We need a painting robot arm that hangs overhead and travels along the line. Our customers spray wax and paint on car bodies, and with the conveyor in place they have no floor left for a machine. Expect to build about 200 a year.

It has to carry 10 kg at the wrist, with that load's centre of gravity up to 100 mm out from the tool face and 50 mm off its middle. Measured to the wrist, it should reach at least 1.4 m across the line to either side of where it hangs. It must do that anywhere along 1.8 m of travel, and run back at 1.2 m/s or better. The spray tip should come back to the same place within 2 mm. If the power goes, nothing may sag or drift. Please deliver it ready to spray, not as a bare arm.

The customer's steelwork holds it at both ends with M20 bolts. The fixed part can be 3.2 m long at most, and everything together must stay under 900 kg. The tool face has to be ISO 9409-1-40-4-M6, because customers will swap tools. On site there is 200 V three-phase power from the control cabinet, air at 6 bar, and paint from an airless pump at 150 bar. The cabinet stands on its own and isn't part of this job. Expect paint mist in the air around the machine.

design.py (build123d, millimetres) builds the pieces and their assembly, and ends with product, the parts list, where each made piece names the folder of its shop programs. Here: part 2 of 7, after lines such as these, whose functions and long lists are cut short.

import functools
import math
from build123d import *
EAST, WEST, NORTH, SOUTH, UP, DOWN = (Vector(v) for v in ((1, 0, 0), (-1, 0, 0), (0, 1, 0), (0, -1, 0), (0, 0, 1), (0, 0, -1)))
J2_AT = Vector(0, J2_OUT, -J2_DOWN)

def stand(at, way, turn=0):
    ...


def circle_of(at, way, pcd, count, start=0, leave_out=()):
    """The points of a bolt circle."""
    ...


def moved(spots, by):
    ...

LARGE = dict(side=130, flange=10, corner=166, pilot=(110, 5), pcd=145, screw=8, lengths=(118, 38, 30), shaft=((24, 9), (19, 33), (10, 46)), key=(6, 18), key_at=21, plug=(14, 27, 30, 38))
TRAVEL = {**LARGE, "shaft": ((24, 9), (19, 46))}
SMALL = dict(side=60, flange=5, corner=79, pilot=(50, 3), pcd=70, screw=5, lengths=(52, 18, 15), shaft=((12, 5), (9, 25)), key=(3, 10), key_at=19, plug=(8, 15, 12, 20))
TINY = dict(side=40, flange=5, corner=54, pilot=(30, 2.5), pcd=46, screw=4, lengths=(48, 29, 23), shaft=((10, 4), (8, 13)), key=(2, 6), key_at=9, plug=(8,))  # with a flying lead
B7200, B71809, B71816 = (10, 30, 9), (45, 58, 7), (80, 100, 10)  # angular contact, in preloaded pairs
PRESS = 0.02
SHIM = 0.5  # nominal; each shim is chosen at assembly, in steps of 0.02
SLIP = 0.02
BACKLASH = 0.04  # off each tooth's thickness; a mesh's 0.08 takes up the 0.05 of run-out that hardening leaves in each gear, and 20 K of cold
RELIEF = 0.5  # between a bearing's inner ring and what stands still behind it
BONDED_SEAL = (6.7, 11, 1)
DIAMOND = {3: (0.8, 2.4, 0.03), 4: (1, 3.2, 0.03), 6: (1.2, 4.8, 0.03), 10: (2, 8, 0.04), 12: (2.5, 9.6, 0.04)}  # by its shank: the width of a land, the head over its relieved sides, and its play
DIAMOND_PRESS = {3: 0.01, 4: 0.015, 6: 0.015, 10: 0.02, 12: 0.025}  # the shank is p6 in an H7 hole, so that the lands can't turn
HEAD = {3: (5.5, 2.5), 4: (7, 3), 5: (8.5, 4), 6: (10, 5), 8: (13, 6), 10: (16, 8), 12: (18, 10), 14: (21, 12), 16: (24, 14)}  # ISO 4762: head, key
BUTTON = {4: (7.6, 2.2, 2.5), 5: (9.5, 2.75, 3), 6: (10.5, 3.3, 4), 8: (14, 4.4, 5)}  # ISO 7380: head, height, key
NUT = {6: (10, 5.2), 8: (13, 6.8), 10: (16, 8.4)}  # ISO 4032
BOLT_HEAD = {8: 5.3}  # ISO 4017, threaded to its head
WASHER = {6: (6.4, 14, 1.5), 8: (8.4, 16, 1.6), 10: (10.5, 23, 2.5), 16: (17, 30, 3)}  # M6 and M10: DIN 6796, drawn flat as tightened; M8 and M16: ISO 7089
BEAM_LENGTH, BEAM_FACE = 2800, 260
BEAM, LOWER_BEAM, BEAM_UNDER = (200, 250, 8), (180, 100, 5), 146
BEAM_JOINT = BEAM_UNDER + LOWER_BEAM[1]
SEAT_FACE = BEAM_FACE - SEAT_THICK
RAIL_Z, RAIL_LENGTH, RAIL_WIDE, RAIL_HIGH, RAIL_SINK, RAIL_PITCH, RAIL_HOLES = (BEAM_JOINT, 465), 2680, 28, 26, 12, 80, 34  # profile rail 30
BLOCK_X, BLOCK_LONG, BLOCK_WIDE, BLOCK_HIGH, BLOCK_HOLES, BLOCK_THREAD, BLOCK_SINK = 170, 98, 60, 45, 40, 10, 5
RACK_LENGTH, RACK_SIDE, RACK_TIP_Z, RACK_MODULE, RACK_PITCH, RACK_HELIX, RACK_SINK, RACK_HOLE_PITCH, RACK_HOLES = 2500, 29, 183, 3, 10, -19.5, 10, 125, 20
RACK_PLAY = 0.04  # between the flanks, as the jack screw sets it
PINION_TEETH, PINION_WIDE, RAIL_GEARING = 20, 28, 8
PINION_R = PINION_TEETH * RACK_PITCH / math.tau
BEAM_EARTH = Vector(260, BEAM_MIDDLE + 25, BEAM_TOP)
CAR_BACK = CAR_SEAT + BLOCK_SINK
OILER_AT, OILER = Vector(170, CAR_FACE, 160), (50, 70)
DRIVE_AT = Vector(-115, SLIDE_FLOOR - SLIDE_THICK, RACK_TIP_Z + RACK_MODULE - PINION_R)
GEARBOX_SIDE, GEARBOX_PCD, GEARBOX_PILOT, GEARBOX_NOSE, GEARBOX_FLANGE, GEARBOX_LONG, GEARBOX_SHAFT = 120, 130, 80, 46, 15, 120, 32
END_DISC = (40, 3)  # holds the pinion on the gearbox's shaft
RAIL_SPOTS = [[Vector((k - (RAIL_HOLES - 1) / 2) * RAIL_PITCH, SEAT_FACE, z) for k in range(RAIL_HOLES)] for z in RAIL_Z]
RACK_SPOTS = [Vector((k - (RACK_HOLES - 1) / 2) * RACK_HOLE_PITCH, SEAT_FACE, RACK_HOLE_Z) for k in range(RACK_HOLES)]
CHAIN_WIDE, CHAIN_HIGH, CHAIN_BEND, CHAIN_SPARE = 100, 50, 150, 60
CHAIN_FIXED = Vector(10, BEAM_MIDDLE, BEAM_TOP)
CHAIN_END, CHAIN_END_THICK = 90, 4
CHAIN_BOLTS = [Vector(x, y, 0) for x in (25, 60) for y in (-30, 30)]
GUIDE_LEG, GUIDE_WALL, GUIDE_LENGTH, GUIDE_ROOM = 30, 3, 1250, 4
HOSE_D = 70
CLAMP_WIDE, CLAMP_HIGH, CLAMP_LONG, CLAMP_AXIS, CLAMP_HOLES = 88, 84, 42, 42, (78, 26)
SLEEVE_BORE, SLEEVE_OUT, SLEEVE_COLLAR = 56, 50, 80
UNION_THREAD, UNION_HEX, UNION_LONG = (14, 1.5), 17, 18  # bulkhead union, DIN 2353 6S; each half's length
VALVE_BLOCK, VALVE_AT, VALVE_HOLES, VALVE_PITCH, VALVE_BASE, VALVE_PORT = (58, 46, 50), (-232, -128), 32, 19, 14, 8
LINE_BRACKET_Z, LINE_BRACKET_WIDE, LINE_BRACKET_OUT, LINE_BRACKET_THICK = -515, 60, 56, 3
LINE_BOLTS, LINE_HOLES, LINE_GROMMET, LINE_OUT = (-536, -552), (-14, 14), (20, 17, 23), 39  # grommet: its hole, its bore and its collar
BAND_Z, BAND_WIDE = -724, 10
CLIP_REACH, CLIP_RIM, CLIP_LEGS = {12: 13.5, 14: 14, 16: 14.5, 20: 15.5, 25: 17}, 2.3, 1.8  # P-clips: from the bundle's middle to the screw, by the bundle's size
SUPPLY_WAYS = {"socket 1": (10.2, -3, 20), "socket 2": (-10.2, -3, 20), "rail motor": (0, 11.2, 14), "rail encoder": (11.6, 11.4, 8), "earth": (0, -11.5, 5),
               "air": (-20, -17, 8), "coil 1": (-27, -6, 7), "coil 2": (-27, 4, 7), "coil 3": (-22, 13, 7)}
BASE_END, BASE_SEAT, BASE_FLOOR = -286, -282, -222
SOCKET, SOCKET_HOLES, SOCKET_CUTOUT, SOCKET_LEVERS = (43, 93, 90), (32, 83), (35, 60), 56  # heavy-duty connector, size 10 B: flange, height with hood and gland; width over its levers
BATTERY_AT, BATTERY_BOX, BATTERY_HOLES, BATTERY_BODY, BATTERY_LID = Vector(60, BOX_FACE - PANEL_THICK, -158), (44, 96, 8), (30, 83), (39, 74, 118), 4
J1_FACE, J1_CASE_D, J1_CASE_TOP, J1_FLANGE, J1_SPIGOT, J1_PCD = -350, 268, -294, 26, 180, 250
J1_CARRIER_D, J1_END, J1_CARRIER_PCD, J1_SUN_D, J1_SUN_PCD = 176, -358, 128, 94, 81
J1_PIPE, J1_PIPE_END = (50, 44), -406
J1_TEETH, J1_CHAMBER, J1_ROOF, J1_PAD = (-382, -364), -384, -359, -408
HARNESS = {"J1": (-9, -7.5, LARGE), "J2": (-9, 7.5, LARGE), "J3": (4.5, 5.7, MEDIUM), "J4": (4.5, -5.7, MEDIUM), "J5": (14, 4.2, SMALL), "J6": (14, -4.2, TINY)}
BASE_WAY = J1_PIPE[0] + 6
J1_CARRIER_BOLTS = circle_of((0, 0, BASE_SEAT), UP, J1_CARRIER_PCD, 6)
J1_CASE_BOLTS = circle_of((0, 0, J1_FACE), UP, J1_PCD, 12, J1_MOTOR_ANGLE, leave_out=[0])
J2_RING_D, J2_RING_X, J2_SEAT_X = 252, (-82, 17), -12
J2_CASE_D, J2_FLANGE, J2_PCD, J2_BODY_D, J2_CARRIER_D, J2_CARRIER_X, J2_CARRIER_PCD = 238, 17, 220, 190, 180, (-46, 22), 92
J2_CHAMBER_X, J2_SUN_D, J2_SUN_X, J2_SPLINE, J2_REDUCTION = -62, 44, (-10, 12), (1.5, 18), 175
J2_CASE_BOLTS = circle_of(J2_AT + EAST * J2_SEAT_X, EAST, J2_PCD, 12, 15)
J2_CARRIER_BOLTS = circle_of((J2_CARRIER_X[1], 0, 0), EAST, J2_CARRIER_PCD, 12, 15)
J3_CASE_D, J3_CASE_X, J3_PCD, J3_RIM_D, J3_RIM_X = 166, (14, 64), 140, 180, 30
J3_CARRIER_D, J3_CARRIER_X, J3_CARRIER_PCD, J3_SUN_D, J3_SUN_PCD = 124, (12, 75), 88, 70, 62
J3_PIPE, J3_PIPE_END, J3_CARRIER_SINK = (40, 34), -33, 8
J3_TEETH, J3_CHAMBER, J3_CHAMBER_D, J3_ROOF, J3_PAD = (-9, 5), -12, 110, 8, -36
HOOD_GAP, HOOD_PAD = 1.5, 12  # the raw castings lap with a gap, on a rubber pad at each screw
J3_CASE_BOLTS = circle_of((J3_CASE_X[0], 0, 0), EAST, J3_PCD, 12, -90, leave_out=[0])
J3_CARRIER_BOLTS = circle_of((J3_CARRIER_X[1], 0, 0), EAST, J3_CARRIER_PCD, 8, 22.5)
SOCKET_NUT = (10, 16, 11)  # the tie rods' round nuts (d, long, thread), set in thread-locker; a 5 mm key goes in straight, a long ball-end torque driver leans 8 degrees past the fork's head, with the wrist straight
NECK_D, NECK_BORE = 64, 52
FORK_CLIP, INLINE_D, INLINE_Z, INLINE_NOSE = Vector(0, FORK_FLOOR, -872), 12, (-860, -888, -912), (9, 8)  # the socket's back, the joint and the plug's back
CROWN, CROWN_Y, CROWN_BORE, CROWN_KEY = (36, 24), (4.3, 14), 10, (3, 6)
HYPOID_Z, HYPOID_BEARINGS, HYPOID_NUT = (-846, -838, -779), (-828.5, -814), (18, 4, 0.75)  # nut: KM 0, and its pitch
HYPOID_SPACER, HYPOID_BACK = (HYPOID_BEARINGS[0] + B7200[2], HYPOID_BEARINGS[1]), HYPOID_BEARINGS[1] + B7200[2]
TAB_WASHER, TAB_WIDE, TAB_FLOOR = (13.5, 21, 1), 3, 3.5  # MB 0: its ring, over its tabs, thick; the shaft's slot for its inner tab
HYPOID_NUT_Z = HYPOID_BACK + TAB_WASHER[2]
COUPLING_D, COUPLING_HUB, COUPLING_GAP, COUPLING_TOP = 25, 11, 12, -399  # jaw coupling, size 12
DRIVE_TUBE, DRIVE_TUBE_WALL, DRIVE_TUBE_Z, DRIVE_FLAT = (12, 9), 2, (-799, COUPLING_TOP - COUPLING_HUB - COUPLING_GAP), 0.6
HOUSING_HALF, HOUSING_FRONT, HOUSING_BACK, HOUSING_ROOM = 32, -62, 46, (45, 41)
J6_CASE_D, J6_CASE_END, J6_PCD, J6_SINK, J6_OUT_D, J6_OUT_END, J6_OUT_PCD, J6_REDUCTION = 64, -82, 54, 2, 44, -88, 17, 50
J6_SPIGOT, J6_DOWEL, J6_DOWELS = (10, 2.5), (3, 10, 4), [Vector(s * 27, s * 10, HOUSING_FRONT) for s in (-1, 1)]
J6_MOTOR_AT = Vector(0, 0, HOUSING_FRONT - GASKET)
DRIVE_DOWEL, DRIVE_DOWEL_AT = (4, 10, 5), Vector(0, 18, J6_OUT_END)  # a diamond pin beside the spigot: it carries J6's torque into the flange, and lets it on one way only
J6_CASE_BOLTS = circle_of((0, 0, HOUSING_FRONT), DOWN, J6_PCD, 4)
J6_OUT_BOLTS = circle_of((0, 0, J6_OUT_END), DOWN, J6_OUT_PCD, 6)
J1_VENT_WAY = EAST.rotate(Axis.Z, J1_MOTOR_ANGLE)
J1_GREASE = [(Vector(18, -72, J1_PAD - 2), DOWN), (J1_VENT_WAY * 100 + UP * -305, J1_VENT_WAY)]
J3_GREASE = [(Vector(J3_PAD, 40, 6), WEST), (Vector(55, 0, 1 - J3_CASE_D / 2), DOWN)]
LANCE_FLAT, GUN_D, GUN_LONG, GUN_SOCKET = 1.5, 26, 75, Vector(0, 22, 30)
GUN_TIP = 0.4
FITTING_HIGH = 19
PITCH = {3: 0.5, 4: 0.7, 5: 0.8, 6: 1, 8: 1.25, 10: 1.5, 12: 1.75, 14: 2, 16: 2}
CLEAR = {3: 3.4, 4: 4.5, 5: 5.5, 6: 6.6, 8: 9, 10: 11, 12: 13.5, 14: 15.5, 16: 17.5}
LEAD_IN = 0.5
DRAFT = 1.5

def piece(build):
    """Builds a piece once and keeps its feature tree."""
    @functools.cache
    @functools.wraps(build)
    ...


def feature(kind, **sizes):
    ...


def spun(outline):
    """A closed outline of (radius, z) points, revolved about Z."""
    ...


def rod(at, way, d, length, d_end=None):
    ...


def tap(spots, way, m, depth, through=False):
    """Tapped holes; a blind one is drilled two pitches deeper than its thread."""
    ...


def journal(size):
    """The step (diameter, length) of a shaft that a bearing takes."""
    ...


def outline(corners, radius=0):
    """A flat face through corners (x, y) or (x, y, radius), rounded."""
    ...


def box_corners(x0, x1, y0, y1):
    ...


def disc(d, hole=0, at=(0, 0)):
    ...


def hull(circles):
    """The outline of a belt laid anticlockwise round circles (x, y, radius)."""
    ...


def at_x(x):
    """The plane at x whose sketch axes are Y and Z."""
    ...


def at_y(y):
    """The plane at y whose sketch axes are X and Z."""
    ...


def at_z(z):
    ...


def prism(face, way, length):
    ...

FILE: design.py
def turn(outside, inside=(), ground=(), z=0):
    """A turned blank along Z: steps (diameter, length) from z upward, each corner that stands out broken. ground: the diameters that are ground."""
    def side(steps, sign):
        points, at = [], z
        for k, (d, length) in enumerate(steps):
            edge = min(LEAD_IN, length / 4) if d else 0
            below = edge * all(sign * (d - e) > 1.1 for e, _ in steps[:k])
            above = edge * all(sign * (d - e) > 1.1 for e, _ in steps[k + 1:])
            points += [(d / 2 - sign * below, at), (d / 2, at + below), (d / 2, at + length - above), (d / 2 - sign * above, at + length)]
            at += length
        return [p for k, p in enumerate(points) if not k or math.dist(p, points[k - 1]) > 1e-6]
    outer, inner = side(outside, 1), side(inside or [(0, sum(n for _, n in outside))], -1)
    feature("turn", outer=outer, inner=inner, ground=[round(d, 3) for d in ground])
    add(spun(outer + inner[::-1]))


def gear_face(module, teeth, play):
    """Involute teeth of 20 degrees, the first on +X."""
    pitch, angle = module * teeth / 2, math.radians(20)
    base, tip, root = pitch * math.cos(angle), pitch + module, pitch - 1.25 * module
    involute = lambda a: math.tan(a) - a
    half = lambda r: (math.pi * module / 2 - play) / (2 * pitch) + involute(angle) - involute(math.acos(min(base / r, 1)))
    on = lambda r, a: Vector(r * math.cos(a), r * math.sin(a))
    foot, edges = max(base, root), []
    first, last = (math.sqrt((r / base) ** 2 - 1) for r in (foot, tip))
    radii = [base * math.hypot(1, first + (last - first) * share) for share in (0, 0.4, 0.62, 0.82, 1)]
    for k in range(teeth):
        mid, following = math.tau * k / teeth, math.tau * (k + 1) / teeth
        rise, fall = [on(r, mid - half(r)) for r in radii], [on(r, mid + half(r)) for r in radii[::-1]]
        edges += [Edge.make_three_point_arc(*flank[i:i + 3]) for flank in (rise, fall) for i in (0, 2)] + [Edge.make_line(rise[-1], fall[0])]
        floor = [fall[-1], *([on(root, mid + half(foot)), on(root, following - half(foot))] if foot - root > 0.01 else []), on(foot, following - half(foot))]
        edges += [Edge.make_line(p, q) for p, q in zip(floor, floor[1:])]
    return Face(Wire(edges))


def tip_d(gear):
    return gear[0] * (gear[1] + 2)


def hob(gear, z0, z1, play=BACKLASH):
    """Cuts the teeth of a gear (module, teeth) between two heights."""
    feature("hob", module=gear[0], teeth=gear[1], z0=z0, z1=z1, play=play)
    gaps = Face(Wire.make_circle(tip_d(gear) / 2 + 1), [gear_face(*gear, play).outer_wire()])
    add(prism(at_z(z0) * gaps, UP, z1 - z0), mode=Mode.SUBTRACT)


def keyway(d, key, z0, z1):
    """A broached keyway on +X, for a DIN 6885 key (width, length)."""
    reach = d / 2 + key[0] * 0.45
    feature("broach", w=key[0], to=reach, z0=z0, z1=z1)
    add(prism(at_z(z0) * outline(box_corners(0, reach, -key[0] / 2, key[0] / 2)), UP, z1 - z0), mode=Mode.SUBTRACT)


def key_seat(d, key, z):
    """A milled key seat on +X about height z."""
    depth = key[0] * 0.6
    feature("slot", ends=[Vector(d / 2, 0, z + s * (key[1] - key[0]) / 2) for s in (-1, 1)], way=EAST, d=key[0], depth=depth)
    add(key_shape(d, key, z), mode=Mode.SUBTRACT)


def key_shape(d, key, z):
    reach = (key[1] - key[0]) / 2
    return prism(at_x(d / 2 - key[0] * 0.6) * hull([(0, z - reach, key[0] / 2), (0, z + reach, key[0] / 2)]), EAST, key[0])


def meshed(at, turned, teeth, other_at, other_teeth):
    """The angle at which a gear stands in mesh with one that is turned so far; both seen from one side."""
    line = math.degrees(math.atan2(other_at[1] - at[1], other_at[0] - at[0]))
    return line + 180 + ((line - turned) * teeth - 180) / other_teeth


def station(plane, u0, u1, v0, v1, radius, mid=0):
    """A rounded section across a plane; its sides v0 and v1 lean in from the parting at u = mid."""
    lean0, lean1 = (abs(u - mid) * math.tan(math.radians(DRAFT)) for u in (u0, u1))
    corners = [(u0, v0 + lean0, radius), (mid, v0, 0), (u1, v0 + lean1, radius), (u1, v1 - lean1, radius), (mid, v1, 0), (u0, v1 - lean0, radius)]
    return (plane * outline(corners)).outer_wire()


def flowing(points):
    """A solid of revolution about Z whose side flows through (radius, z) points."""
    side = [Vector(r, 0, z) for r, z in points]
    ends = [side[-1], Vector(0, 0, side[-1].Z), Vector(0, 0, side[0].Z), side[0]]
    return Solid.revolve(Face(Wire([Edge.make_spline(side), *(Edge.make_line(p, q) for p, q in zip(ends, ends[1:]))])), 360, Axis.Z)


def pierced(face, *holes):
    return Face(face.outer_wire(), [hole.outer_wire() for hole in holes])


def plate(flat, thickness, plane):
    """A laser-cut plate that lies on a plane."""
    feature("sheet", flat=flat, thickness=thickness, plane=plane, bends=[])
    add(prism(plane * flat, plane.z_dir, thickness))


def bend_length(thickness, radius):
    return math.pi / 2 * (radius + 0.43 * thickness)


def folded(flat, thickness, plane, start, radius, span, side, base):
    """A laser-cut sheet with one square bend, which begins at x = start and runs over span in y; side 1 folds it up."""
    length = bend_length(thickness, radius)
    line = start + length / 2
    feature("sheet", flat=flat, thickness=thickness, plane=plane, base=base, bends=[{"from": [line, span[0]], "to": [line, span[1]], "angle": 90 * side, "radius": radius, "k": 0.43}])
    blank, pivot = prism(flat, UP, thickness), Axis((start, 0, thickness + radius if side > 0 else -radius), (0, -side, 0))
    web = blank.split(at_x(start), Keep.BOTTOM)
    leg = (Pos(-length, 0, 0) * blank.split(at_x(start + length), Keep.TOP)).rotate(pivot, 90)
    knee = Solid.revolve(at_x(start) * outline(box_corners(*span, 0, thickness)), 90, pivot)
    add(plane * web.fuse(knee, leg))


# ================================================================ standard parts
def hexagon(across, z0, z1):
    return prism(at_z(z0) * outline([tuple(Vector(across / math.sqrt(3), 0).rotate(Axis.Z, 60 * k))[:2] for k in range(6)]), UP, z1 - z0)


def block(x0, x1, y0, y1, z0, z1, radius=0):
    return prism(at_z(z0) * outline(box_corners(x0, x1, y0, y1), radius), UP, z1 - z0)


def sleeve(outside, inside, z0, z1, edge=0.3):
    r, q = outside / 2, inside / 2
    return spun([(q + edge * bool(q), z0), (r - edge, z0), (r, z0 + edge), (r, z1 - edge), (r - edge, z1), (q + edge * bool(q), z1), (q, z1 - edge), (q, z0 + edge)])


def holes(spots, way, d, depth):
    add([rod(p, -way, d, depth) for p in spots], mode=Mode.SUBTRACT)


def threads(spots, way, m, depth, male=False, pitch=None):
    return [{"male": male, "d": m, "pitch": pitch or PITCH[m], "from": list(Vector(p)), "to": list(Vector(p) - way * depth)} for p in spots]


def motor_bolts(motor, at, way, leave_out=()):
    return circle_of(at, way, motor["pcd"], 4, 45, leave_out)


@functools.cache
def make_screw(standard, d, length):
    shank = [(0, -length), (d / 2 - 0.5, -length), (d / 2, 0.5 - length), (d / 2, 0)]
    with BuildPart() as screw:
        if standard == "ISO4762":
            head, key = HEAD[d]
            add(spun([*shank, (head / 2, 0), (head / 2, 0.9 * d), (head / 2 - 0.1 * d, d), (0, d)]))
            add(hexagon(key, 0.45 * d, d), mode=Mode.SUBTRACT)
        elif standard == "ISO7380":
            head, high, key = BUTTON[d]
            add(spun([*shank, (head / 2, 0), (head / 2, 0.15 * high), (0.42 * head, 0.55 * high), (0.25 * head, high), (0, high)]))
            add(hexagon(key, 0.3 * high, high), mode=Mode.SUBTRACT)
        elif standard == "ISO4017":
            add([spun([*shank, (0, 0)]), hexagon(NUT[d][0], 0, BOLT_HEAD[d])])
        else:
            add(spun([*shank, (0, 0)]))
            if standard == "ISO4026":
                add(hexagon(d / 2, -d / 2, 0), mode=Mode.SUBTRACT)
    return screw.part


@functools.cache
def make_nut(d):
    across_flats, high = NUT[d]
    with BuildPart() as nut:
        add(hexagon(across_flats, 0, high))
        holes([(0, 0, 0)], DOWN, d, 2 * high)
    return nut.part


@functools.cache
def make_bonded_seal():
    return sleeve(BONDED_SEAL[1], BONDED_SEAL[0], 0, BONDED_SEAL[2], 0.1)


@functools.cache
def make_washer(d):
    return sleeve(WASHER[d][1], WASHER[d][0], 0, WASHER[d][2], 0.1)


@functools.cache
def make_dowel(d, length):
    return sleeve(d, 0, 0, length)


@functools.cache
def make_diamond_pin(d, length, out):
    """Its round shank stands on z = 0; the head's two lands look along X."""
    (land, narrow, play), shank = DIAMOND[d], length - out - RELIEF
    side = [(d / 2, land / 2), (0, narrow / 2), (-d / 2, land / 2)]
    with BuildPart() as pin:
        add(sleeve(d - play, 0, 0, length, LEAD_IN))
        add(prism(outline([*side, *[(-x, -y) for x, y in side]]), UP, length), mode=Mode.INTERSECT)
        add(sleeve(d + DIAMOND_PRESS[d], 0, 0, shank))
    return pin.part


@functools.cache
def make_o_ring(ring):
    return Solid.make_torus((ring[0] + ring[1]) / 2, ring[1] / 2)


@functools.cache
def make_inner_ring(size):
    d, outside, wide = size
    return sleeve(d + 0.28 * (outside - d), d, 0, wide)


@functools.cache
def make_outer_ring(size):
    """The outer ring with its balls and shields."""
    d, outside, wide = size
    with BuildPart() as ring:
        add(sleeve(outside, outside - 0.28 * (outside - d), 0, wide))
        add(sleeve(outside - 0.2 * (outside - d), d + 0.28 * (outside - d) + 0.06, 0.5, wide - 0.5, 0.1))
    return ring.part


@functools.cache
def make_needle_bearing(size):
    """The drawn cup with its needles."""
    return sleeve(size[1], size[0] + 2 * SLIP, 0, size[2])


@functools.cache
def make_shaft_seal(size):
    r, room, wide = size[0] / 2, (size[1] - size[0]) / 2, size[2]
    return spun([(r + a * room, b * wide) for a, b in ((0.93, 0), (1, 0.1), (1, 0.9), (0.93, 1), (0.76, 1), (0.72, 0.28), (0.36, 0.28), (0.36, 0.92), (0.2, 0.92), (0, 0.76), (0, 0.68), (0.18, 0.28), (0.2, 0))])


@functools.cache
def make_key(d, key):
    return key_shape(d, key, 0)


@functools.cache
def make_shim(outside, inside):
    return sleeve(outside, inside, 0, SHIM, 0.05)


def make_hypoid_nut():
    d, high, _ = HYPOID_NUT
    with BuildPart() as nut:
        add(sleeve(d, B7200[0], 0, high))
        add([Rot(0, 0, 90 * k) * block(d / 2 - 2, d, -TAB_WIDE / 2, TAB_WIDE / 2, 0, high) for k in range(4)], mode=Mode.SUBTRACT)
    return nut.part


def make_tab_washer():
    """Its inner tab lies in the shaft's slot, and one outer tab is bent up into the nut's."""
    (ring, over, thick), half, root = TAB_WASHER, TAB_WIDE / 2 - 0.1, HYPOID_NUT[0] / 2 - 1.9
    with BuildPart() as washer:
        add([sleeve(ring, B7200[0] + 0.1, 0, thick, 0.05), block(-6, -TAB_FLOOR - 0.1, -half, half, 0, thick)])
        add([Rot(0, 0, 40 * k) * block(6, over / 2, -half, half, 0, thick) for k in range(1, 9)])
        add([block(6, root + thick, -half, half, 0, thick), block(root, root + thick, -half, half, 0, HYPOID_NUT[1])])
    return washer.part


@functools.cache
def make_socket_nut():
    d, long, thread = SOCKET_NUT
    with BuildPart() as nut:
        add(sleeve(d, 0, 0, long, 0.4))
        holes([(0, 0, 0)], DOWN, 6, thread)
        add(hexagon(HEAD[6][1], thread, long), mode=Mode.SUBTRACT)
    return nut.part


def jaws_of_coupling(turned, z0, z1):
    """Two opposite jaws of 60 degrees."""
    wedge = outline([(0, 0), *[tuple(Vector(COUPLING_D, 0).rotate(Axis.Z, a))[:2] for a in (-30, 30)]]) & disc(COUPLING_D, DRIVE_TUBE[0] + 1)
    return [Rot(0, 0, turned + a) * prism(at_z(z0) * wedge.face(), UP, z1 - z0) for a in (0, 180)]


COUPLING_SET = Vector(COUPLING_D / 2, 0, COUPLING_HUB / 2)


@functools.cache
def make_coupling_hub(on_motor):
    """Its back on z = 0; the set screw bears on the motor's key, or on the drive tube's flat."""
    with BuildPart() as hub:
        add([rod((0, 0, 0), UP, COUPLING_D, COUPLING_HUB), *jaws_of_coupling(90 * on_motor, COUPLING_HUB, COUPLING_HUB + COUPLING_GAP - 1)])
        keyed_bore(SMALL, 0, COUPLING_HUB) if on_motor else holes([(0, 0, 0)], DOWN, DRIVE_TUBE[0] + SLIP, COUPLING_HUB)
        holes([COUPLING_SET], EAST, 4, COUPLING_D / 2)
    return hub.part


def make_coupling_spider():
    z0, z1 = COUPLING_HUB + 1, COUPLING_HUB + COUPLING_GAP - 1
    with BuildPart() as spider:
        add(sleeve(COUPLING_D - 0.5, 8.5, z0, z1))
        add(jaws_of_coupling(0, z0, z1) + jaws_of_coupling(90, z0, z1), mode=Mode.SUBTRACT)
    return spider.part


def make_circlip():
    """DIN 471 for a 30 shaft."""
    with BuildPart() as clip:
        add(sleeve(36, 28.6, 0, 1.5, 0.05))
        add(block(10, 20, -1.5, 1.5, 0, 1.5), mode=Mode.SUBTRACT)
    return clip.part


@functools.cache
def make_buffer(d, length, m, stud):
    return spun([(0, -stud), (m / 2, -stud), (m / 2, 0), (d / 2, 0), (d / 2, 0.3 * length), (0.42 * d, length - 2), (0.36 * d, length), (0, length)])


@functools.cache
def make_fitting():
    with BuildPart() as fitting:
        add([rod((0, 0, -5), UP, 6, 5), hexagon(12, 0, 4), sleeve(11.8, 0, 3, FITTING_HIGH - 2.5, 0.6), sleeve(10, 0, 3, FITTING_HIGH)])
        holes([(0, 0, FITTING_HIGH)], UP, 6.2, 17)
        holes([(0, 0, FITTING_HIGH)], UP, 3, FITTING_HIGH + 5)
    return fitting.part


@functools.cache
def make_union():
    """A bulkhead union with both hose ends; its hexagon seats on z = 0."""
    with BuildPart() as union:
        add([sleeve(UNION_THREAD[0], 0, -UNION_LONG, 1), hexagon(UNION_HEX, 0, 5), sleeve(12, 0, 4, UNION_LONG)])
        holes([(0, 0, UNION_LONG)], UP, 6.2, 2 * UNION_LONG)
    return union.part


@functools.cache
def make_union_nut():
    with BuildPart() as nut:
        add(hexagon(UNION_HEX, 0, 4))
        holes([(0, 0, 0)], DOWN, UNION_THREAD[0], 4)
    return nut.part


# ================================================================ servo motors: flange on z = 0, shaft along +Z, socket on +X
def motor_section(motor, z0, z1, relief):
    half, head = motor["side"] / 2, HEAD[motor["screw"]][0]
    shape = block(-half, half, -half, half, z0, z1) & rod((0, 0, z0), UP, motor["corner"], z1 - z0)
    notch = motor["pcd"] / math.sqrt(8) - 0.62 * head
    return shape.cut(*[Rot(0, 0, 90 * k) * block(notch, 2 * half, notch, 2 * half, z0, z1, 0.6 * head) for k in range(4)]) if relief else shape


SOCKET_SINK = 5


def motor_socket(motor):
    """Where the motor's lead goes in: in the side of the brake's metal case."""
    stator, brake, _ = motor["lengths"]
    return Vector(motor["side"] / 2, 0, -stator - brake / 2)


def encoder_gland(motor):
    return Vector(0.42 * motor["side"], 0, -sum(motor["lengths"][:2]) - motor["lengths"][2] / 2)


def plug_outlet(motor):
    """Where the lead leaves a plug, and the way."""
    lead, _, high, reach = motor["plug"]
    return Vector(reach, 0, high - 0.7 * lead), EAST


def make_motor_plug(motor):
    """Its seat on z = 0; an angled one can be turned on its keyed insert."""
    (lead, body, high, reach), (outlet, way) = motor["plug"], plug_outlet(motor)
    with BuildPart() as plug:
        add([sleeve(0.7 * body, 0, -SOCKET_SINK, 1), sleeve(body, 0, 0, high, 0.06 * body)])
        add([rod(outlet, -way, 1.25 * lead, reach), stand(outlet, -way) * sleeve(1.4 * lead, 0, 1, 0.4 * reach, 0.5)])
    return plug.part


def inline_nose():
    """The J6 plug's keyed insert."""
    d, long = INLINE_NOSE
    return [sleeve(d, 0, -1, long), block(0, d / 2 + 0.6, -0.75, 0.75, -1, long - 1)]


def make_inline_socket():
    """Its mouth on z = 0."""
    with BuildPart() as socket:
        add(sleeve(INLINE_D, 0, 0, INLINE_Z[0] - INLINE_Z[1], 0.5))
        add(inline_nose(), mode=Mode.SUBTRACT)
    return socket.part


def make_inline_plug():
    with BuildPart() as plug:
        add([sleeve(INLINE_D, 0, INLINE_Z[2] - INLINE_Z[1], 0, 0.5), *inline_nose()])
    return plug.part


def make_motor_stator(motor):
    stator = motor["lengths"][0]
    with BuildPart() as case:
        add(motor_section(motor, -motor["flange"], 0, False))
        add(motor_section(motor, -stator, -motor["flange"], True))
        add(sleeve(motor["pilot"][0], 0, -1, motor["pilot"][1]))
        holes(motor_bolts(motor, (0, 0, 0), UP), UP, CLEAR[motor["screw"]], motor["flange"])
        holes([(0, 0, motor["pilot"][1])], UP, motor["shaft"][0][0] + 0.06, stator + 10)
        holes([(0, 0, 0.03 - 0.2 * stator)], UP, 0.5 * motor["side"] + 1, 0.66 * stator + 0.06)
    return case.part


def make_motor_brake(motor):
    stator, brake, _ = motor["lengths"]
    with BuildPart() as case:
        add(motor_section(motor, -stator - brake, -stator, True))
        holes([(0, 0, -stator)], UP, motor["shaft"][0][0] + 0.06, brake)
        holes([(0, 0, -stator - 0.2 * brake)], UP, 0.6 * motor["side"] + 1, 0.25 * brake)
        if motor is not TINY:
            holes([motor_socket(motor)], EAST, 0.7 * motor["plug"][1], SOCKET_SINK)
    return case.part


def make_motor_encoder(motor):
    back, cap, side = -sum(motor["lengths"][:2]), motor["lengths"][2], motor["side"]
    with BuildPart() as case:
        with BuildSketch(at_z(back)):
            RectangleRounded(0.66 * side, 0.66 * side, 0.2 * side)
        extrude(amount=-cap)
        fillet(case.faces().sort_by(Axis.Z)[0].edges(), 0.2 * cap)
        if motor is TRAVEL:
            add(rod(encoder_gland(motor), WEST, 0.7 * cap, 0.15 * side))
        holes([(0, 0, back)], UP, 0.4 * side + 1, 0.6 * cap)
    return case.part


def make_motor_rotor(motor):
    """Shaft with its magnets, brake disc, code disc and key."""
    (stator, brake, cap), side, (journal, _) = motor["lengths"], motor["side"], motor["shaft"][0]
    back = -stator - brake
    with BuildPart() as rotor:
        add([rod((0, 0, back - 0.4 * cap), UP, d, to - back + 0.4 * cap) for d, to in motor["shaft"]])
        add(rod((0, 0, -0.2 * stator), DOWN, 0.5 * side, 0.66 * stator))
        add(rod((0, 0, -stator - 0.25 * brake), DOWN, 0.6 * side, 0.15 * brake))
        add(rod((0, 0, back - 0.25 * cap), DOWN, 0.4 * side, 0.2 * cap))
        add(key_shape(motor["shaft"][1][0], motor["key"], motor["key_at"]))
        if motor is TINY:
            holes([(0, 0, motor["shaft"][1][1])], UP, 3, 9)
    return rotor.part


def keyed_bore(motor, z0, z1):
    d, wide = motor["shaft"][1][0], motor["key"][0]
    add([rod((0, 0, z0), UP, d, z1 - z0), block(0, d / 2 + 0.45 * wide, -wide / 2, wide / 2, z0, z1)], mode=Mode.SUBTRACT)


# ================================================================ reducers
def make_j1_reducer_case():
    top, bore_r = J1_FACE + J1_FLANGE, J1_CARRIER_D / 2 + 0.03
    with BuildPart() as case:
        add(spun([(bore_r, J1_CASE_TOP), (93, J1_CASE_TOP), (94, J1_CASE_TOP - 1), (94, top), (J1_CASE_D / 2 - 1, top), (J1_CASE_D / 2, top - 1), (J1_CASE_D / 2, J1_FACE), (J1_SPIGOT / 2, J1_FACE),
                  (J1_SPIGOT / 2, J1_END + 0.5), (J1_SPIGOT / 2 - 0.5, J1_END), (80.03, J1_END), (80.03, J1_FACE + 6), (bore_r, J1_FACE + 6)]))
        holes(J1_CASE_BOLTS, DOWN, CLEAR[10], J1_FLANGE)
        add(rod(J1_GREASE[1][0], -J1_VENT_WAY, 14, 9))
        holes([J1_GREASE[1][0]], J1_VENT_WAY, 6, 14)
    return case.part


def make_j1_reducer_carrier():
    with BuildPart() as carrier:
        add([sleeve(J1_CARRIER_D, J1_PIPE[0] + 2 * SLIP, J1_FACE + 6.05, BASE_SEAT, 0.5), sleeve(160, J1_PIPE[0] + 2, J1_END, J1_FACE + 10)])
        holes([(0, 0, J1_END)], DOWN, J1_SUN_D + 0.06, 34.05)
        holes(J1_CARRIER_BOLTS, UP, 14, 32)
        vent = J1_GREASE[1][0].Z  # the room round discs and pins, through which the grease rises
        add(sleeve(J1_CARRIER_D + 2, 148, vent - 3, vent + 3), mode=Mode.SUBTRACT)
        holes(circle_of((0, 0, J1_END), UP, 144, 6, 30), DOWN, 8, vent - J1_END)
    return carrier.part


def make_j1_reducer_sun():
    with BuildPart() as sun:
        add(sleeve(J1_SUN_D, J1_PIPE[0] + 4, J1_TEETH[1] - 2, J1_END + 34))
        holes(circle_of((0, 0, J1_TEETH[1] - 2), UP, J1_SUN_PCD, 6), DOWN, 5, 12)
    return sun.part


def along_x(shape):
    """A shape drawn about Z, laid along X."""
    return stand((0, 0, 0), EAST) * shape


def make_j2_reducer_case():
    with BuildPart() as case:
        add([along_x(sleeve(J2_BODY_D, J2_CARRIER_D - 9.94, J2_CARRIER_X[0] + 2, J2_RING_X[1] - 1, 0.5)), along_x(sleeve(J2_CASE_D, J2_BODY_D - 4, J2_SEAT_X, J2_SEAT_X + J2_FLANGE, 0.5))])
        holes(moved(J2_CASE_BOLTS, -J2_AT), WEST, CLEAR[10], J2_FLANGE)
    return case.part


def make_j2_reducer_carrier():
    with BuildPart() as carrier:
        add([along_x(sleeve(J2_CARRIER_D - 10, 0, J2_CARRIER_X[0], J2_RING_X[1])), along_x(sleeve(J2_CARRIER_D, 0, J2_RING_X[1] - 0.95, J2_CARRIER_X[1], 0.5))])
        holes([(J2_CARRIER_X[0], 0, 0)], WEST, J2_SUN_D + 0.06, J2_SUN_X[1] - J2_CARRIER_X[0] + 7.5)
        holes(J2_CARRIER_BOLTS, EAST, 12, 24)
    return carrier.part

def make_j2_reducer_sun():
    with BuildPart() as sun:
        add(sleeve(J2_SUN_D, J2_SPLINE[0] * (J2_SPLINE[1] - 1), *J2_SUN_X))
        add(prism(at_z(J2_SUN_X[0]) * scale(gear_face(*J2_SPLINE, 0), 1.004, about=(0, 0, 0)).face(), UP, J2_SUN_X[1] - J2_SUN_X[0]), mode=Mode.SUBTRACT)
    return sun.part


def make_j3_reducer_case():
    with BuildPart() as case:
        add(along_x(sleeve(J3_CASE_D, J3_CARRIER_D + 0.06, *J3_CASE_X, 0.6)))
        holes(J3_CASE_BOLTS, WEST, CLEAR[6], J3_CASE_X[1] - J3_CASE_X[0])
        holes([J3_GREASE[1][0]], UP, 13, 2)
        holes([J3_GREASE[1][0]], DOWN, 6, 22)
    return case.part


def make_j3_reducer_carrier():
    with BuildPart() as carrier:
        add(along_x(sleeve(J3_CARRIER_D, J3_PIPE[0] + 2 * SLIP, J3_CASE_X[0] + 1, J3_CARRIER_X[1], 0.5)))
        holes([(J3_CARRIER_X[0], 0, 0)], WEST, J3_SUN_D + 0.06, 24.05)
        holes(J3_CARRIER_BOLTS, EAST, CLEAR[8], J3_CARRIER_SINK)
        holes(J3_CARRIER_BOLTS, EAST, 8, J3_CARRIER_SINK + 29)
        vent = J3_GREASE[1][0].X  # the room round discs and pins, through which the grease passes
        add(along_x(sleeve(J3_CARRIER_D + 2, 108, vent - 3, vent + 3)), mode=Mode.SUBTRACT)
        holes(circle_of((0, 0, 0), EAST, 106, 4, 45), WEST, 6, vent)
    return carrier.part


def make_j3_reducer_sun():
    with BuildPart() as sun:
        add(sleeve(J3_SUN_D, J3_PIPE[0] + 3, J3_TEETH[1] - 2, J3_CARRIER_X[0] + 24))
        holes(circle_of((0, 0, J3_TEETH[1] - 2), UP, J3_SUN_PCD, 6), DOWN, 4, 11)
    return sun.part


HYPOID_KEY_AT = DRIVE_TUBE_Z[0] + 8


def make_hypoid_pinion():
    tip, neck, end = HYPOID_Z
    front, r, thread, tail = HYPOID_BEARINGS[0], journal(B7200)[0] / 2, B7200[0] / 2, DRIVE_TUBE[1] / 2
    thread_end = HYPOID_NUT_Z + HYPOID_NUT[1] + 1
    with BuildPart() as pinion:
        add(spun([(0, tip), (3, tip), (4, neck), (5, front - 4), (7, front - 3), (7, front), (r, front), (r, HYPOID_BACK - 1), (thread, HYPOID_BACK - 1), (thread, thread_end), (tail, thread_end), (tail, end - 0.5), (tail - 0.5, end), (0, end)]))
        add(key_shape(DRIVE_TUBE[1], SMALL["key"], HYPOID_KEY_AT), mode=Mode.SUBTRACT)
        add(block(-B7200[0], -TAB_FLOOR, -TAB_WIDE / 2, TAB_WIDE / 2, HYPOID_BACK - 1, end), mode=Mode.SUBTRACT)
    return pinion.part


def make_hypoid_crown():
    (y0, y1), hub, wide = CROWN_Y, CROWN_BORE / 2, CROWN_KEY[0]
    with BuildPart() as crown:
        add(spun([(hub, y0 + 3), (CROWN[1] / 2, y0 + 3), (CROWN[1] / 2, y0), (CROWN[0] / 2, y0), (CROWN[0] / 2, y1 - 3), (CROWN[1] / 2, y1), (hub, y1)]))
        add(block(0, hub + 0.45 * wide, -wide / 2, wide / 2, y0, y1), mode=Mode.SUBTRACT)
    return crown.part


def make_j6_reducer_case():
    with BuildPart() as case:
        add(sleeve(J6_CASE_D, 0, J6_CASE_END, J6_MOTOR_AT.Z, 0.6))
        holes([J6_MOTOR_AT], UP, TINY["pilot"][0], 10)
        holes([(0, 0, J6_CASE_END)], DOWN, J6_OUT_D + 0.06, 11)
        holes(J6_CASE_BOLTS, UP, CLEAR[5], 22)
        holes(moved(J6_CASE_BOLTS, UP * (J6_CASE_END - HOUSING_FRONT)), DOWN, 9, J6_SINK)
        holes(motor_bolts(TINY, J6_MOTOR_AT, UP), UP, 4, 8)
        holes(J6_DOWELS, UP, J6_DOWEL[0] + SLIP, 5)
    return case.part


def make_j6_flexspline():
    with BuildPart() as cup:
        add(sleeve(J6_OUT_D, 6.5, J6_OUT_END, J6_CASE_END + 10.9))
        holes([(0, 0, J6_CASE_END + 11)], UP, J6_OUT_D - 1.5, 9)
        holes(J6_OUT_BOLTS, DOWN, 4, 7.5)
        holes([DRIVE_DOWEL_AT], DOWN, DRIVE_DOWEL[0], DRIVE_DOWEL[1] / 2 + 1)
        holes([(0, 0, J6_OUT_END)], DOWN, J6_SPIGOT[0], J6_SPIGOT[1] + 0.5)
    return cup.part


def make_j6_wave_generator():
    """In the motor's coordinates."""
    collar, end = TINY["shaft"][0][1], TINY["shaft"][1][1]
    with BuildPart() as cam:
        add([sleeve(16, 0, collar, end + 1), sleeve(J6_OUT_D - 1.6, 0, 9, end + 1)])
        keyed_bore(TINY, collar, end)
        holes([(0, 0, end + 1)], UP, CLEAR[3], 2)
    return cam.part


GEARBOX_THREADS = circle_of((0, 0, 0), UP, GEARBOX_PCD, 4, 45)


def make_rail_gearbox():
    """Its seat on z = 0, output along +Z."""
    half, motor_half = GEARBOX_SIDE / 2, LARGE["side"] / 2
    with BuildPart() as case:
        add([block(-half, half, -half, half, -GEARBOX_FLANGE, 0, 12), sleeve(GEARBOX_PILOT - SLIP, 0, -1, GEARBOX_NOSE, 0.5), sleeve(104, 0, -GEARBOX_LONG + 10, -5), sleeve(112, 0, -84, -62, 2)])
        add(block(-motor_half, motor_half, -motor_half, motor_half, -GEARBOX_LONG, -GEARBOX_LONG + 16, 10))
        holes(GEARBOX_THREADS, UP, 8, GEARBOX_FLANGE)
        holes([(0, 0, GEARBOX_NOSE)], UP, GEARBOX_SHAFT + 8.06, GEARBOX_NOSE + GEARBOX_LONG)
        holes([(0, 0, -GEARBOX_LONG)], DOWN, LARGE["pilot"][0], LARGE["pilot"][1] + 1)
        holes(motor_bolts(LARGE, (0, 0, -GEARBOX_LONG), UP), DOWN, 8, 16)
    return case.part


def make_rail_gearbox_input():
    with BuildPart() as sun:
        add(sleeve(GEARBOX_SHAFT + 8, 0, -GEARBOX_LONG + LARGE["shaft"][0][1], -60))
        keyed_bore(TRAVEL, -GEARBOX_LONG, -GEARBOX_LONG + 50)
    return sun.part


PINION_Z = SEAT_FACE - RACK_SIDE - DRIVE_AT.Y
GEARBOX_END = Vector(0, 0, PINION_Z + PINION_WIDE - 0.5)


def make_rail_gearbox_output():
    with BuildPart() as shaft:
        add([sleeve(GEARBOX_SHAFT + 8, 0, -59.9, PINION_Z), sleeve(GEARBOX_SHAFT, 0, 0, GEARBOX_END.Z)])
        add(key_shape(GEARBOX_SHAFT, (10, 22), PINION_Z + PINION_WIDE / 2))
        holes([GEARBOX_END], UP, 8, 16)
    return shaft.part


def make_end_disc():
    return sleeve(END_DISC[0], CLEAR[8], 0, END_DISC[1])


def make_rail_pinion():
    twist = math.degrees(PINION_WIDE * math.tan(math.radians(RACK_HELIX)) / PINION_R)
    with BuildPart() as pinion:
        teeth = gear_face(2 * PINION_R / PINION_TEETH, PINION_TEETH, RACK_PLAY) & disc(2 * (PINION_R + RACK_MODULE))
        add(Solid.extrude_linear_with_rotation(at_z(PINION_Z) * Rot(0, 0, 90 + 180 / PINION_TEETH) * teeth.face(), (0, 0, PINION_Z), (0, 0, PINION_WIDE), twist))
        add([rod((0, 0, 0), UP, GEARBOX_SHAFT - PRESS, 99), block(0, GEARBOX_SHAFT / 2 + 4.5, -5, 5, 0, 99)], mode=Mode.SUBTRACT)
    return pinion.part


def make_rack():
    """Helical, its teeth downward."""
    top, root, lean = RACK_TIP_Z + RACK_SIDE, RACK_TIP_Z + 2.25 * RACK_MODULE, math.tan(math.radians(20))
    tip_half, root_half = RACK_PITCH / 4 - RACK_MODULE * lean, RACK_PITCH / 4 + 1.25 * RACK_MODULE * lean
    middles = [DRIVE_AT.X % RACK_PITCH + RACK_PITCH * k for k in range(-RACK_LENGTH // (2 * RACK_PITCH) - 3, RACK_LENGTH // (2 * RACK_PITCH) + 3)]
    profile = [p for x in middles for p in ((x - root_half, root), (x - tip_half, RACK_TIP_Z), (x + tip_half, RACK_TIP_Z), (x + root_half, root))]
    front = SEAT_FACE - RACK_SIDE
    with BuildPart() as rack:
        add(Solid.extrude(at_y(front) * outline([*profile, (profile[-1][0], top), (profile[0][0], top)]), (RACK_SIDE * math.tan(math.radians(RACK_HELIX)), RACK_SIDE, 0)))
        add([block(s * RACK_LENGTH / 2, s * RACK_LENGTH, 0, 400, 0, 400) for s in (-1, 1)], mode=Mode.SUBTRACT)
        add([stand(p, SOUTH) * spun([(0, 0), (4.5, 0), (4.5, RACK_SIDE - RACK_SINK), (7, RACK_SIDE - RACK_SINK), (7, RACK_SIDE), (0, RACK_SIDE)]) for p in RACK_SPOTS], mode=Mode.SUBTRACT)
    return rack.part


def rail_section(play):
    half, waist = RAIL_WIDE / 2 + play, RAIL_WIDE / 2 - 4 + play
    side = [(half, 0), (half, 8 + play), (waist, 12 + play), (waist, 15 - play), (half, 19 - play), (half, RAIL_HIGH - 2), (half - 2, RAIL_HIGH + play)]
    return outline([(-y, z) for z, y in side] + [(-y, -z) for z, y in side[::-1]])


@functools.cache
def make_rail():
    """Its seat on y = 0."""
    with BuildPart() as rail:
        add(prism(at_x(-RAIL_LENGTH / 2) * rail_section(0), EAST, RAIL_LENGTH))
        add([stand((p.X, 0, 0), SOUTH) * spun([(0, 0), (4.5, 0), (4.5, RAIL_HIGH - RAIL_SINK), (7, RAIL_HIGH - RAIL_SINK), (7, RAIL_HIGH), (0, RAIL_HIGH)]) for p in RAIL_SPOTS[0]], mode=Mode.SUBTRACT)
    return rail.part


BLOCK_THREADS = [Vector(i * BLOCK_HOLES / 2, -BLOCK_HIGH, k * BLOCK_HOLES / 2) for i in (-1, 1) for k in (-1, 1)]


@functools.cache
def make_rail_block():
    with BuildPart() as runner:
        add([block(-35, 35, -BLOCK_HIGH, -6, -BLOCK_WIDE / 2, BLOCK_WIDE / 2), block(-BLOCK_LONG / 2, BLOCK_LONG / 2, 1 - BLOCK_HIGH, -6.5, 1 - BLOCK_WIDE / 2, BLOCK_WIDE / 2 - 1, 2)])
        add(prism(at_x(-BLOCK_LONG) * rail_section(0.04), EAST, 2 * BLOCK_LONG), mode=Mode.SUBTRACT)
        holes(BLOCK_THREADS, SOUTH, 8, BLOCK_THREAD)
        add(stand((BLOCK_LONG / 2, 9 - BLOCK_HIGH, 0), EAST) * make_grease_nipple())
    return runner.part


def make_rack_oiler():
    """Its seat on z = 0."""
    d, long = OILER
    return spun([(1.5, -10), (5, -10), (5, 0), (9, 0), (9, 6), (d / 2, 18), (d / 2, long - 3), (d / 2 - 3, long), (0, long), (0, 6), (1.5, 6)])


def make_rack_brush():
    """Its seat on y = 0; the felt wipes the rack's teeth."""
    near, far, tips = SEAT_FACE - RACK_SIDE - CAR_BACK + 2, SEAT_FACE - CAR_BACK - 2, RACK_TIP_Z - OILER_AT.Z
    with BuildPart() as brush:
        add([rod((0, -10, 0), NORTH, 10, 10), block(-8, 8, 0, far, -8, 8), block(-7, 7, near, far, 8, tips)])
        holes([(0, -10, 0)], SOUTH, 3, far)
    return brush.part


# ================================================================ dress pack and electrics, as sold
def clamp_bolts(at):
    return [at + Vector(i * CLAMP_HOLES[0] / 2, 0, k * CLAMP_HOLES[1] / 2) for i in (-1, 1) for k in (-1, 1)]


@functools.cache
def make_hose_clamp(cap):
    """One half of a conduit clamp; its foot on y = 0, the conduit along Z."""
    y0, y1 = (-CLAMP_HIGH, -CLAMP_AXIS - 0.3) if cap else (-CLAMP_AXIS + 0.3, 0)
    with BuildPart() as half:
        add(prism(at_y(y0) * outline(box_corners(-CLAMP_WIDE / 2, CLAMP_WIDE / 2, -CLAMP_LONG / 2, CLAMP_LONG / 2), 3), NORTH, y1 - y0))
        holes([(0, -CLAMP_AXIS, CLAMP_LONG)], UP, HOSE_D, 2 * CLAMP_LONG)
        holes(clamp_bolts(Vector(0, 0, 0)), NORTH, CLEAR[5], CLAMP_HIGH)
    return half.part


def make_clamp_insert():
    """The split rubber core of the supply clamp, along Z."""
    with BuildPart() as insert:
        add(sleeve(HOSE_D, 0, -CLAMP_LONG / 2, CLAMP_LONG / 2, 1))
        for x, y, d in SUPPLY_WAYS.values():
            holes([(x, -y, CLAMP_LONG)], UP, d + 0.5, 2 * CLAMP_LONG)
        holes([(0, 0, CLAMP_LONG)], UP, 20, 2 * CLAMP_LONG)
    return insert.part


@functools.cache
def make_chain_end():
    """An energy chain's end bracket with its comb for cable ties; its foot on z = 0, the chain toward -X."""
    half = CHAIN_WIDE / 2 + 1
    with BuildPart() as end:
        add([block(0, CHAIN_END, -half - 4, half + 4, 0, CHAIN_END_THICK), *(block(0, 60, s * half, s * (half + 4), 0, CHAIN_HIGH) for s in (-1, 1))])
        add([block(CHAIN_END - 16, CHAIN_END, y - 2, y + 2, 0, CHAIN_END_THICK) for y in range(-40, 41, 10)], mode=Mode.SUBTRACT)
        holes(CHAIN_BOLTS, DOWN, CLEAR[6], CHAIN_END_THICK)
    return end.part


@functools.cache
def make_hose_sleeve():
    """The conduit's corrugated end with its collar; the conduit leaves along +Z."""
    r, end = HOSE_D / 2, -CLAMP_LONG / 2 - SLEEVE_OUT
    ribs = [p for k in range(4) for z in [-CLAMP_LONG / 2 - 2 - 8 * k] for p in ((r, z), (r - 4, z - 1), (r - 4, z - 3), (r, z - 4))]
    return spun([(SLEEVE_BORE / 2, CLAMP_LONG / 2 + 2), (r, CLAMP_LONG / 2 + 2), *ribs, (r, end + 16), (SLEEVE_COLLAR / 2, end + 14), (SLEEVE_COLLAR / 2, end + 4), (r + 1, end), (SLEEVE_BORE / 2, end)])


VALVE_BOLTS = [Vector(s * VALVE_PITCH / 2, s * VALVE_HOLES / 2, 0) for s in (-1, 1)]
VALVE_INLET = Vector(-VALVE_PITCH / 2, VALVE_BLOCK[1] / 2 + VALVE_PORT, VALVE_BASE / 2)
VALVE_OUTLETS = [Vector(k * VALVE_PITCH, -VALVE_INLET.Y, VALVE_INLET.Z) for k in (-1, 0, 1)]


@functools.cache
def make_valve_block():
    """Three solenoid valves on a manifold with push-in ports; its seat on z = 0."""
    long, wide, high = VALVE_BLOCK
    with BuildPart() as valves:
        add(block(-long / 2, long / 2, -wide / 2, wide / 2, 0, VALVE_BASE, 2))
        add([block(p.X - 8.5, p.X + 8.5, -10, 10, VALVE_BASE - 1, high, 2) for p in VALVE_OUTLETS])
        add([rod(VALVE_INLET, SOUTH, 13, VALVE_PORT + 1), *(rod(p, NORTH, 11, VALVE_PORT + 1) for p in VALVE_OUTLETS)])
        holes(VALVE_BOLTS, DOWN, CLEAR[5], VALVE_BASE)
    return valves.part


def four_corners(pitches):
    return [Vector(i * pitches[0] / 2, k * pitches[1] / 2, 0) for i in (-1, 1) for k in (-1, 1)]


SOCKET_BOLTS, BATTERY_BOLTS = four_corners(SOCKET_HOLES), four_corners(BATTERY_HOLES)
BATTERY_LID_BOLTS = [Vector(0, s * BATTERY_HOLES[1] / 2, BATTERY_BOX[2]) for s in (-1, 1)]
CELL_LONG = 61.5
CELL_SPOTS = [Vector(0, s * 17.75, 3 - BATTERY_BODY[2] + k * CELL_LONG) for k in (0, 1) for s in (-1, 1)]


@functools.cache
def make_socket():
    """A rectangular multi-pole connector: housing, hood, two locking levers and gland; its seat on z = 0."""
    (wide, long, high), (x, y) = SOCKET, (size / 2 - 0.5 for size in SOCKET_CUTOUT)
    with BuildPart() as socket:
        add([block(-wide / 2, wide / 2, -long / 2, long / 2, 0, 4, 3), block(-wide / 2 + 0.5, wide / 2 - 0.5, -36.5, 36.5, 0, high - 18, 6), block(-x, x, -y, y, -14, 0, 2)])
        add([hexagon(34, high - 18, high - 11), sleeve(30, 0, high - 18, high, 3)])
        for s in (-1, 1):
            add([rod((-SOCKET_LEVERS / 2, s * 22, 16), EAST, 8, SOCKET_LEVERS), block(-SOCKET_LEVERS / 2, SOCKET_LEVERS / 2, s * 30, s * 37, 44, 54)])
            arm = hull([(s * 22, 16, 6), (s * 33, 48, 5)])
            add([prism(at_x(i * (SOCKET_LEVERS / 2 - 1)) * arm, WEST * i, 3) for i in (-1, 1)])
        holes(SOCKET_BOLTS, DOWN, CLEAR[4], 4)
    return socket.part


def make_battery_box():
    """Its flange on z = 0."""
    (wide, long, flange), (x, y, deep) = BATTERY_BOX, BATTERY_BODY
    with BuildPart() as case:
        add([block(-wide / 2, wide / 2, -long / 2, long / 2, 0, flange, 4), block(-x / 2, x / 2, -y / 2, y / 2, -deep, 0, 16)])
        holes(CELL_SPOTS[:2], DOWN, 34.6, deep + flange)
        holes(BATTERY_BOLTS, DOWN, CLEAR[4], flange)
        holes(moved(BATTERY_BOLTS, UP * flange), UP, 8, flange - 3.5)
        holes(BATTERY_LID_BOLTS, UP, 4, flange - 0.5)
    return case.part


def make_battery_lid():
    wide, long, flange = BATTERY_BOX
    with BuildPart() as lid:
        add(block(-wide / 2, wide / 2, -long / 2, long / 2, flange, flange + BATTERY_LID, 4))
        holes(BATTERY_LID_BOLTS, DOWN, CLEAR[4], BATTERY_LID)
    return lid.part


LUG_THICK, LUG_MOUTH = 1.7, Vector(18, 0, 2.75)


@functools.cache
def make_earth_lug():
    """A bare ring terminal on z = 0; its wire leaves along +X."""
    with BuildPart() as lug:
        add([sleeve(10, 6.4, 0, LUG_THICK, 0.1), block(3.5, 11, -3, 3, 0, LUG_THICK), rod(LUG_MOUTH + UP * 0.02, WEST, 5.5, 8)])
        holes([LUG_MOUTH], EAST, 3.8, 6.5)
    return lug.part


@functools.cache
def make_p_clip(d):
    """Its legs on z = 0 and along +X, the bundle along Y."""
    r, reach = d / 2 + CLIP_RIM, CLIP_REACH[d]
    with BuildPart() as clip:
        rims = [rod((0, s * 4, r), NORTH * s, 2 * r + 1.6, 3.2).split(at_z(0)) for s in (-1, 1)]
        add([rod((0, -6, r + 0.02), NORTH, 2 * r, 12), *rims, block(0, reach + 6, -6, 6, 0, CLIP_LEGS, 5)])
        holes([(reach, 0, CLIP_LEGS)], DOWN, HEAD[5][0] + 0.3, 3 * r)
        holes([(0, 8, r)], NORTH, d, 16)
        holes([(reach, 0, 0)], DOWN, 5.3, CLIP_LEGS)
    return clip.part


@functools.cache
def make_cell():
    return spun([(0, 0), (16.5, 0), (16.5, 60), (4.5, 60), (4.5, CELL_LONG), (0, CELL_LONG)])


@functools.cache
def make_grommet():
    (r, way, rim), t = (d / 2 for d in LINE_GROMMET), LINE_BRACKET_THICK
    with BuildPart() as bush:
        add(spun([(way, -4), (r - 0.6, -4), (r + 0.4, -0.4), (r + 0.4, 0), (r, 0), (r, t), (rim, t), (rim, t + 1.5), (way + 1, t + 1.5), (way, t + 0.5)]))
        add([Rot(0, 0, 45 * k) * block(-rim, rim, -0.75, 0.75, -4, t - 0.2) for k in range(4)], mode=Mode.SUBTRACT)
    return bush.part


def make_cable_bush(hole, long):
    """Its collar on z = 0; two ribs bite into the hole."""
    r = hole / 2
    ribs = [p for z in (-6.5, -3.5) for p in ((r, z), (r + 0.2, z + 1.5), (r, z + 1.6))]
    return spun([(r - 1.5, -long), (r - 0.5, -long), (r, 0.5 - long), *ribs, (r, 0), (r + 1.5, 0), (r + 1.5, 1), (r - 0.7, 1), (r - 1.5, 0.2)])


def make_harness_bush():
    """A split rubber bush that grips each motor's lead, and so relieves the sockets' contacts; its collar on z = 0."""
    long = 14
    with BuildPart() as bush:
        add([sleeve(BASE_WAY + 0.4, 0, -long, 1, 1), sleeve(BASE_WAY + 5, 0, 0, 3, 0.5)])
        for x, y, motor in HARNESS.values():
            holes([(x, y, 3)], UP, motor["plug"][0] - 0.4, long + 3)
    return bush.part


@functools.cache
def make_hood_pad():
    return sleeve(HOOD_PAD, CLEAR[5], 0, HOOD_GAP, 0.1)


def make_funnel_nipple():
    """DIN 3405 A, M6."""
    with BuildPart() as nipple:
        add([rod((0, 0, -6), UP, 6, 6), hexagon(7, 0, 3)])
        add(rod((0, 0, 3), DOWN, 5.5, 2, 2), mode=Mode.SUBTRACT)
    return nipple.part


@functools.cache
def make_grease_nipple():
    """DIN 71412 A, M6."""
    with BuildPart() as nipple:
        add([rod((0, 0, -5.5), UP, 6, 5.5), hexagon(7, 0, 3), spun([(0, 3), (3.2, 3), (2.2, 6), (3.25, 7.5), (3.25, 8), (2, 10), (0, 10)])])
    return nipple.part


def make_band():
    with BuildPart() as band:
        add(sleeve(NECK_D + 1.6, NECK_D, -BAND_WIDE / 2, BAND_WIDE / 2, 0.1))
        add(block(-10, 10, NECK_D / 2 + 0.3, NECK_D / 2 + 9, -BAND_WIDE / 2, BAND_WIDE / 2, 2))
    return band.part


@functools.cache
def make_nozzle_valve():
    """An airless gun whose air piston lifts a sprung needle off its seat just behind the fan tip; the needle is left out"""
    with BuildPart() as valve:
        add([rod((0, 0, -8), UP, 10, 8), hexagon(19, 0, 8), sleeve(GUN_D, 0, 7, 46, 2), hexagon(17, 46, 56), sleeve(14, 0, 55, GUN_LONG - 9, 1), rod((0, 0, GUN_LONG - 9), UP, 10, 9, 5)])
        add(rod(GUN_SOCKET, SOUTH, 10, 12))
        holes([(0, 0, GUN_LONG - 0.5)], UP, 1.5, GUN_LONG + 8)
        holes([(0, 0, GUN_LONG)], UP, GUN_TIP, 1)
    return valve.part


# ================================================================ beam and carriage
def box_section(sizes, y, z):
    deep, high, wall = sizes
    with BuildPart() as section:
        with BuildSketch(at_x(-BEAM_LENGTH / 2)):
            with Locations((y + deep / 2, z + high / 2)):
                RectangleRounded(deep, high, 2 * wall)
                RectangleRounded(deep - 2 * wall, high - 2 * wall, wall, mode=Mode.SUBTRACT)
        extrude(amount=BEAM_LENGTH)
    return section.part


@piece
def make_beam():
    with BuildPart() as beam:
        add(box_section(BEAM, BEAM_FACE, BEAM_JOINT))
        tap([*moved(CHAIN_BOLTS, CHAIN_FIXED), BEAM_EARTH], UP, 6, BEAM[2], through=True)
    return beam.part


@piece
def make_lower_beam():
    return box_section(LOWER_BEAM, BEAM_FACE, BEAM_UNDER)


@piece
def make_chain_guide():
    """One wall of the chain's trough, drawn about its corner."""
    half = GUIDE_LENGTH / 2
    with BuildPart() as guide:
        add([block(-half, half, 0, GUIDE_LEG, 0, GUIDE_WALL), block(-half, half, 0, GUIDE_WALL, 0, GUIDE_LEG)])
    return guide.part
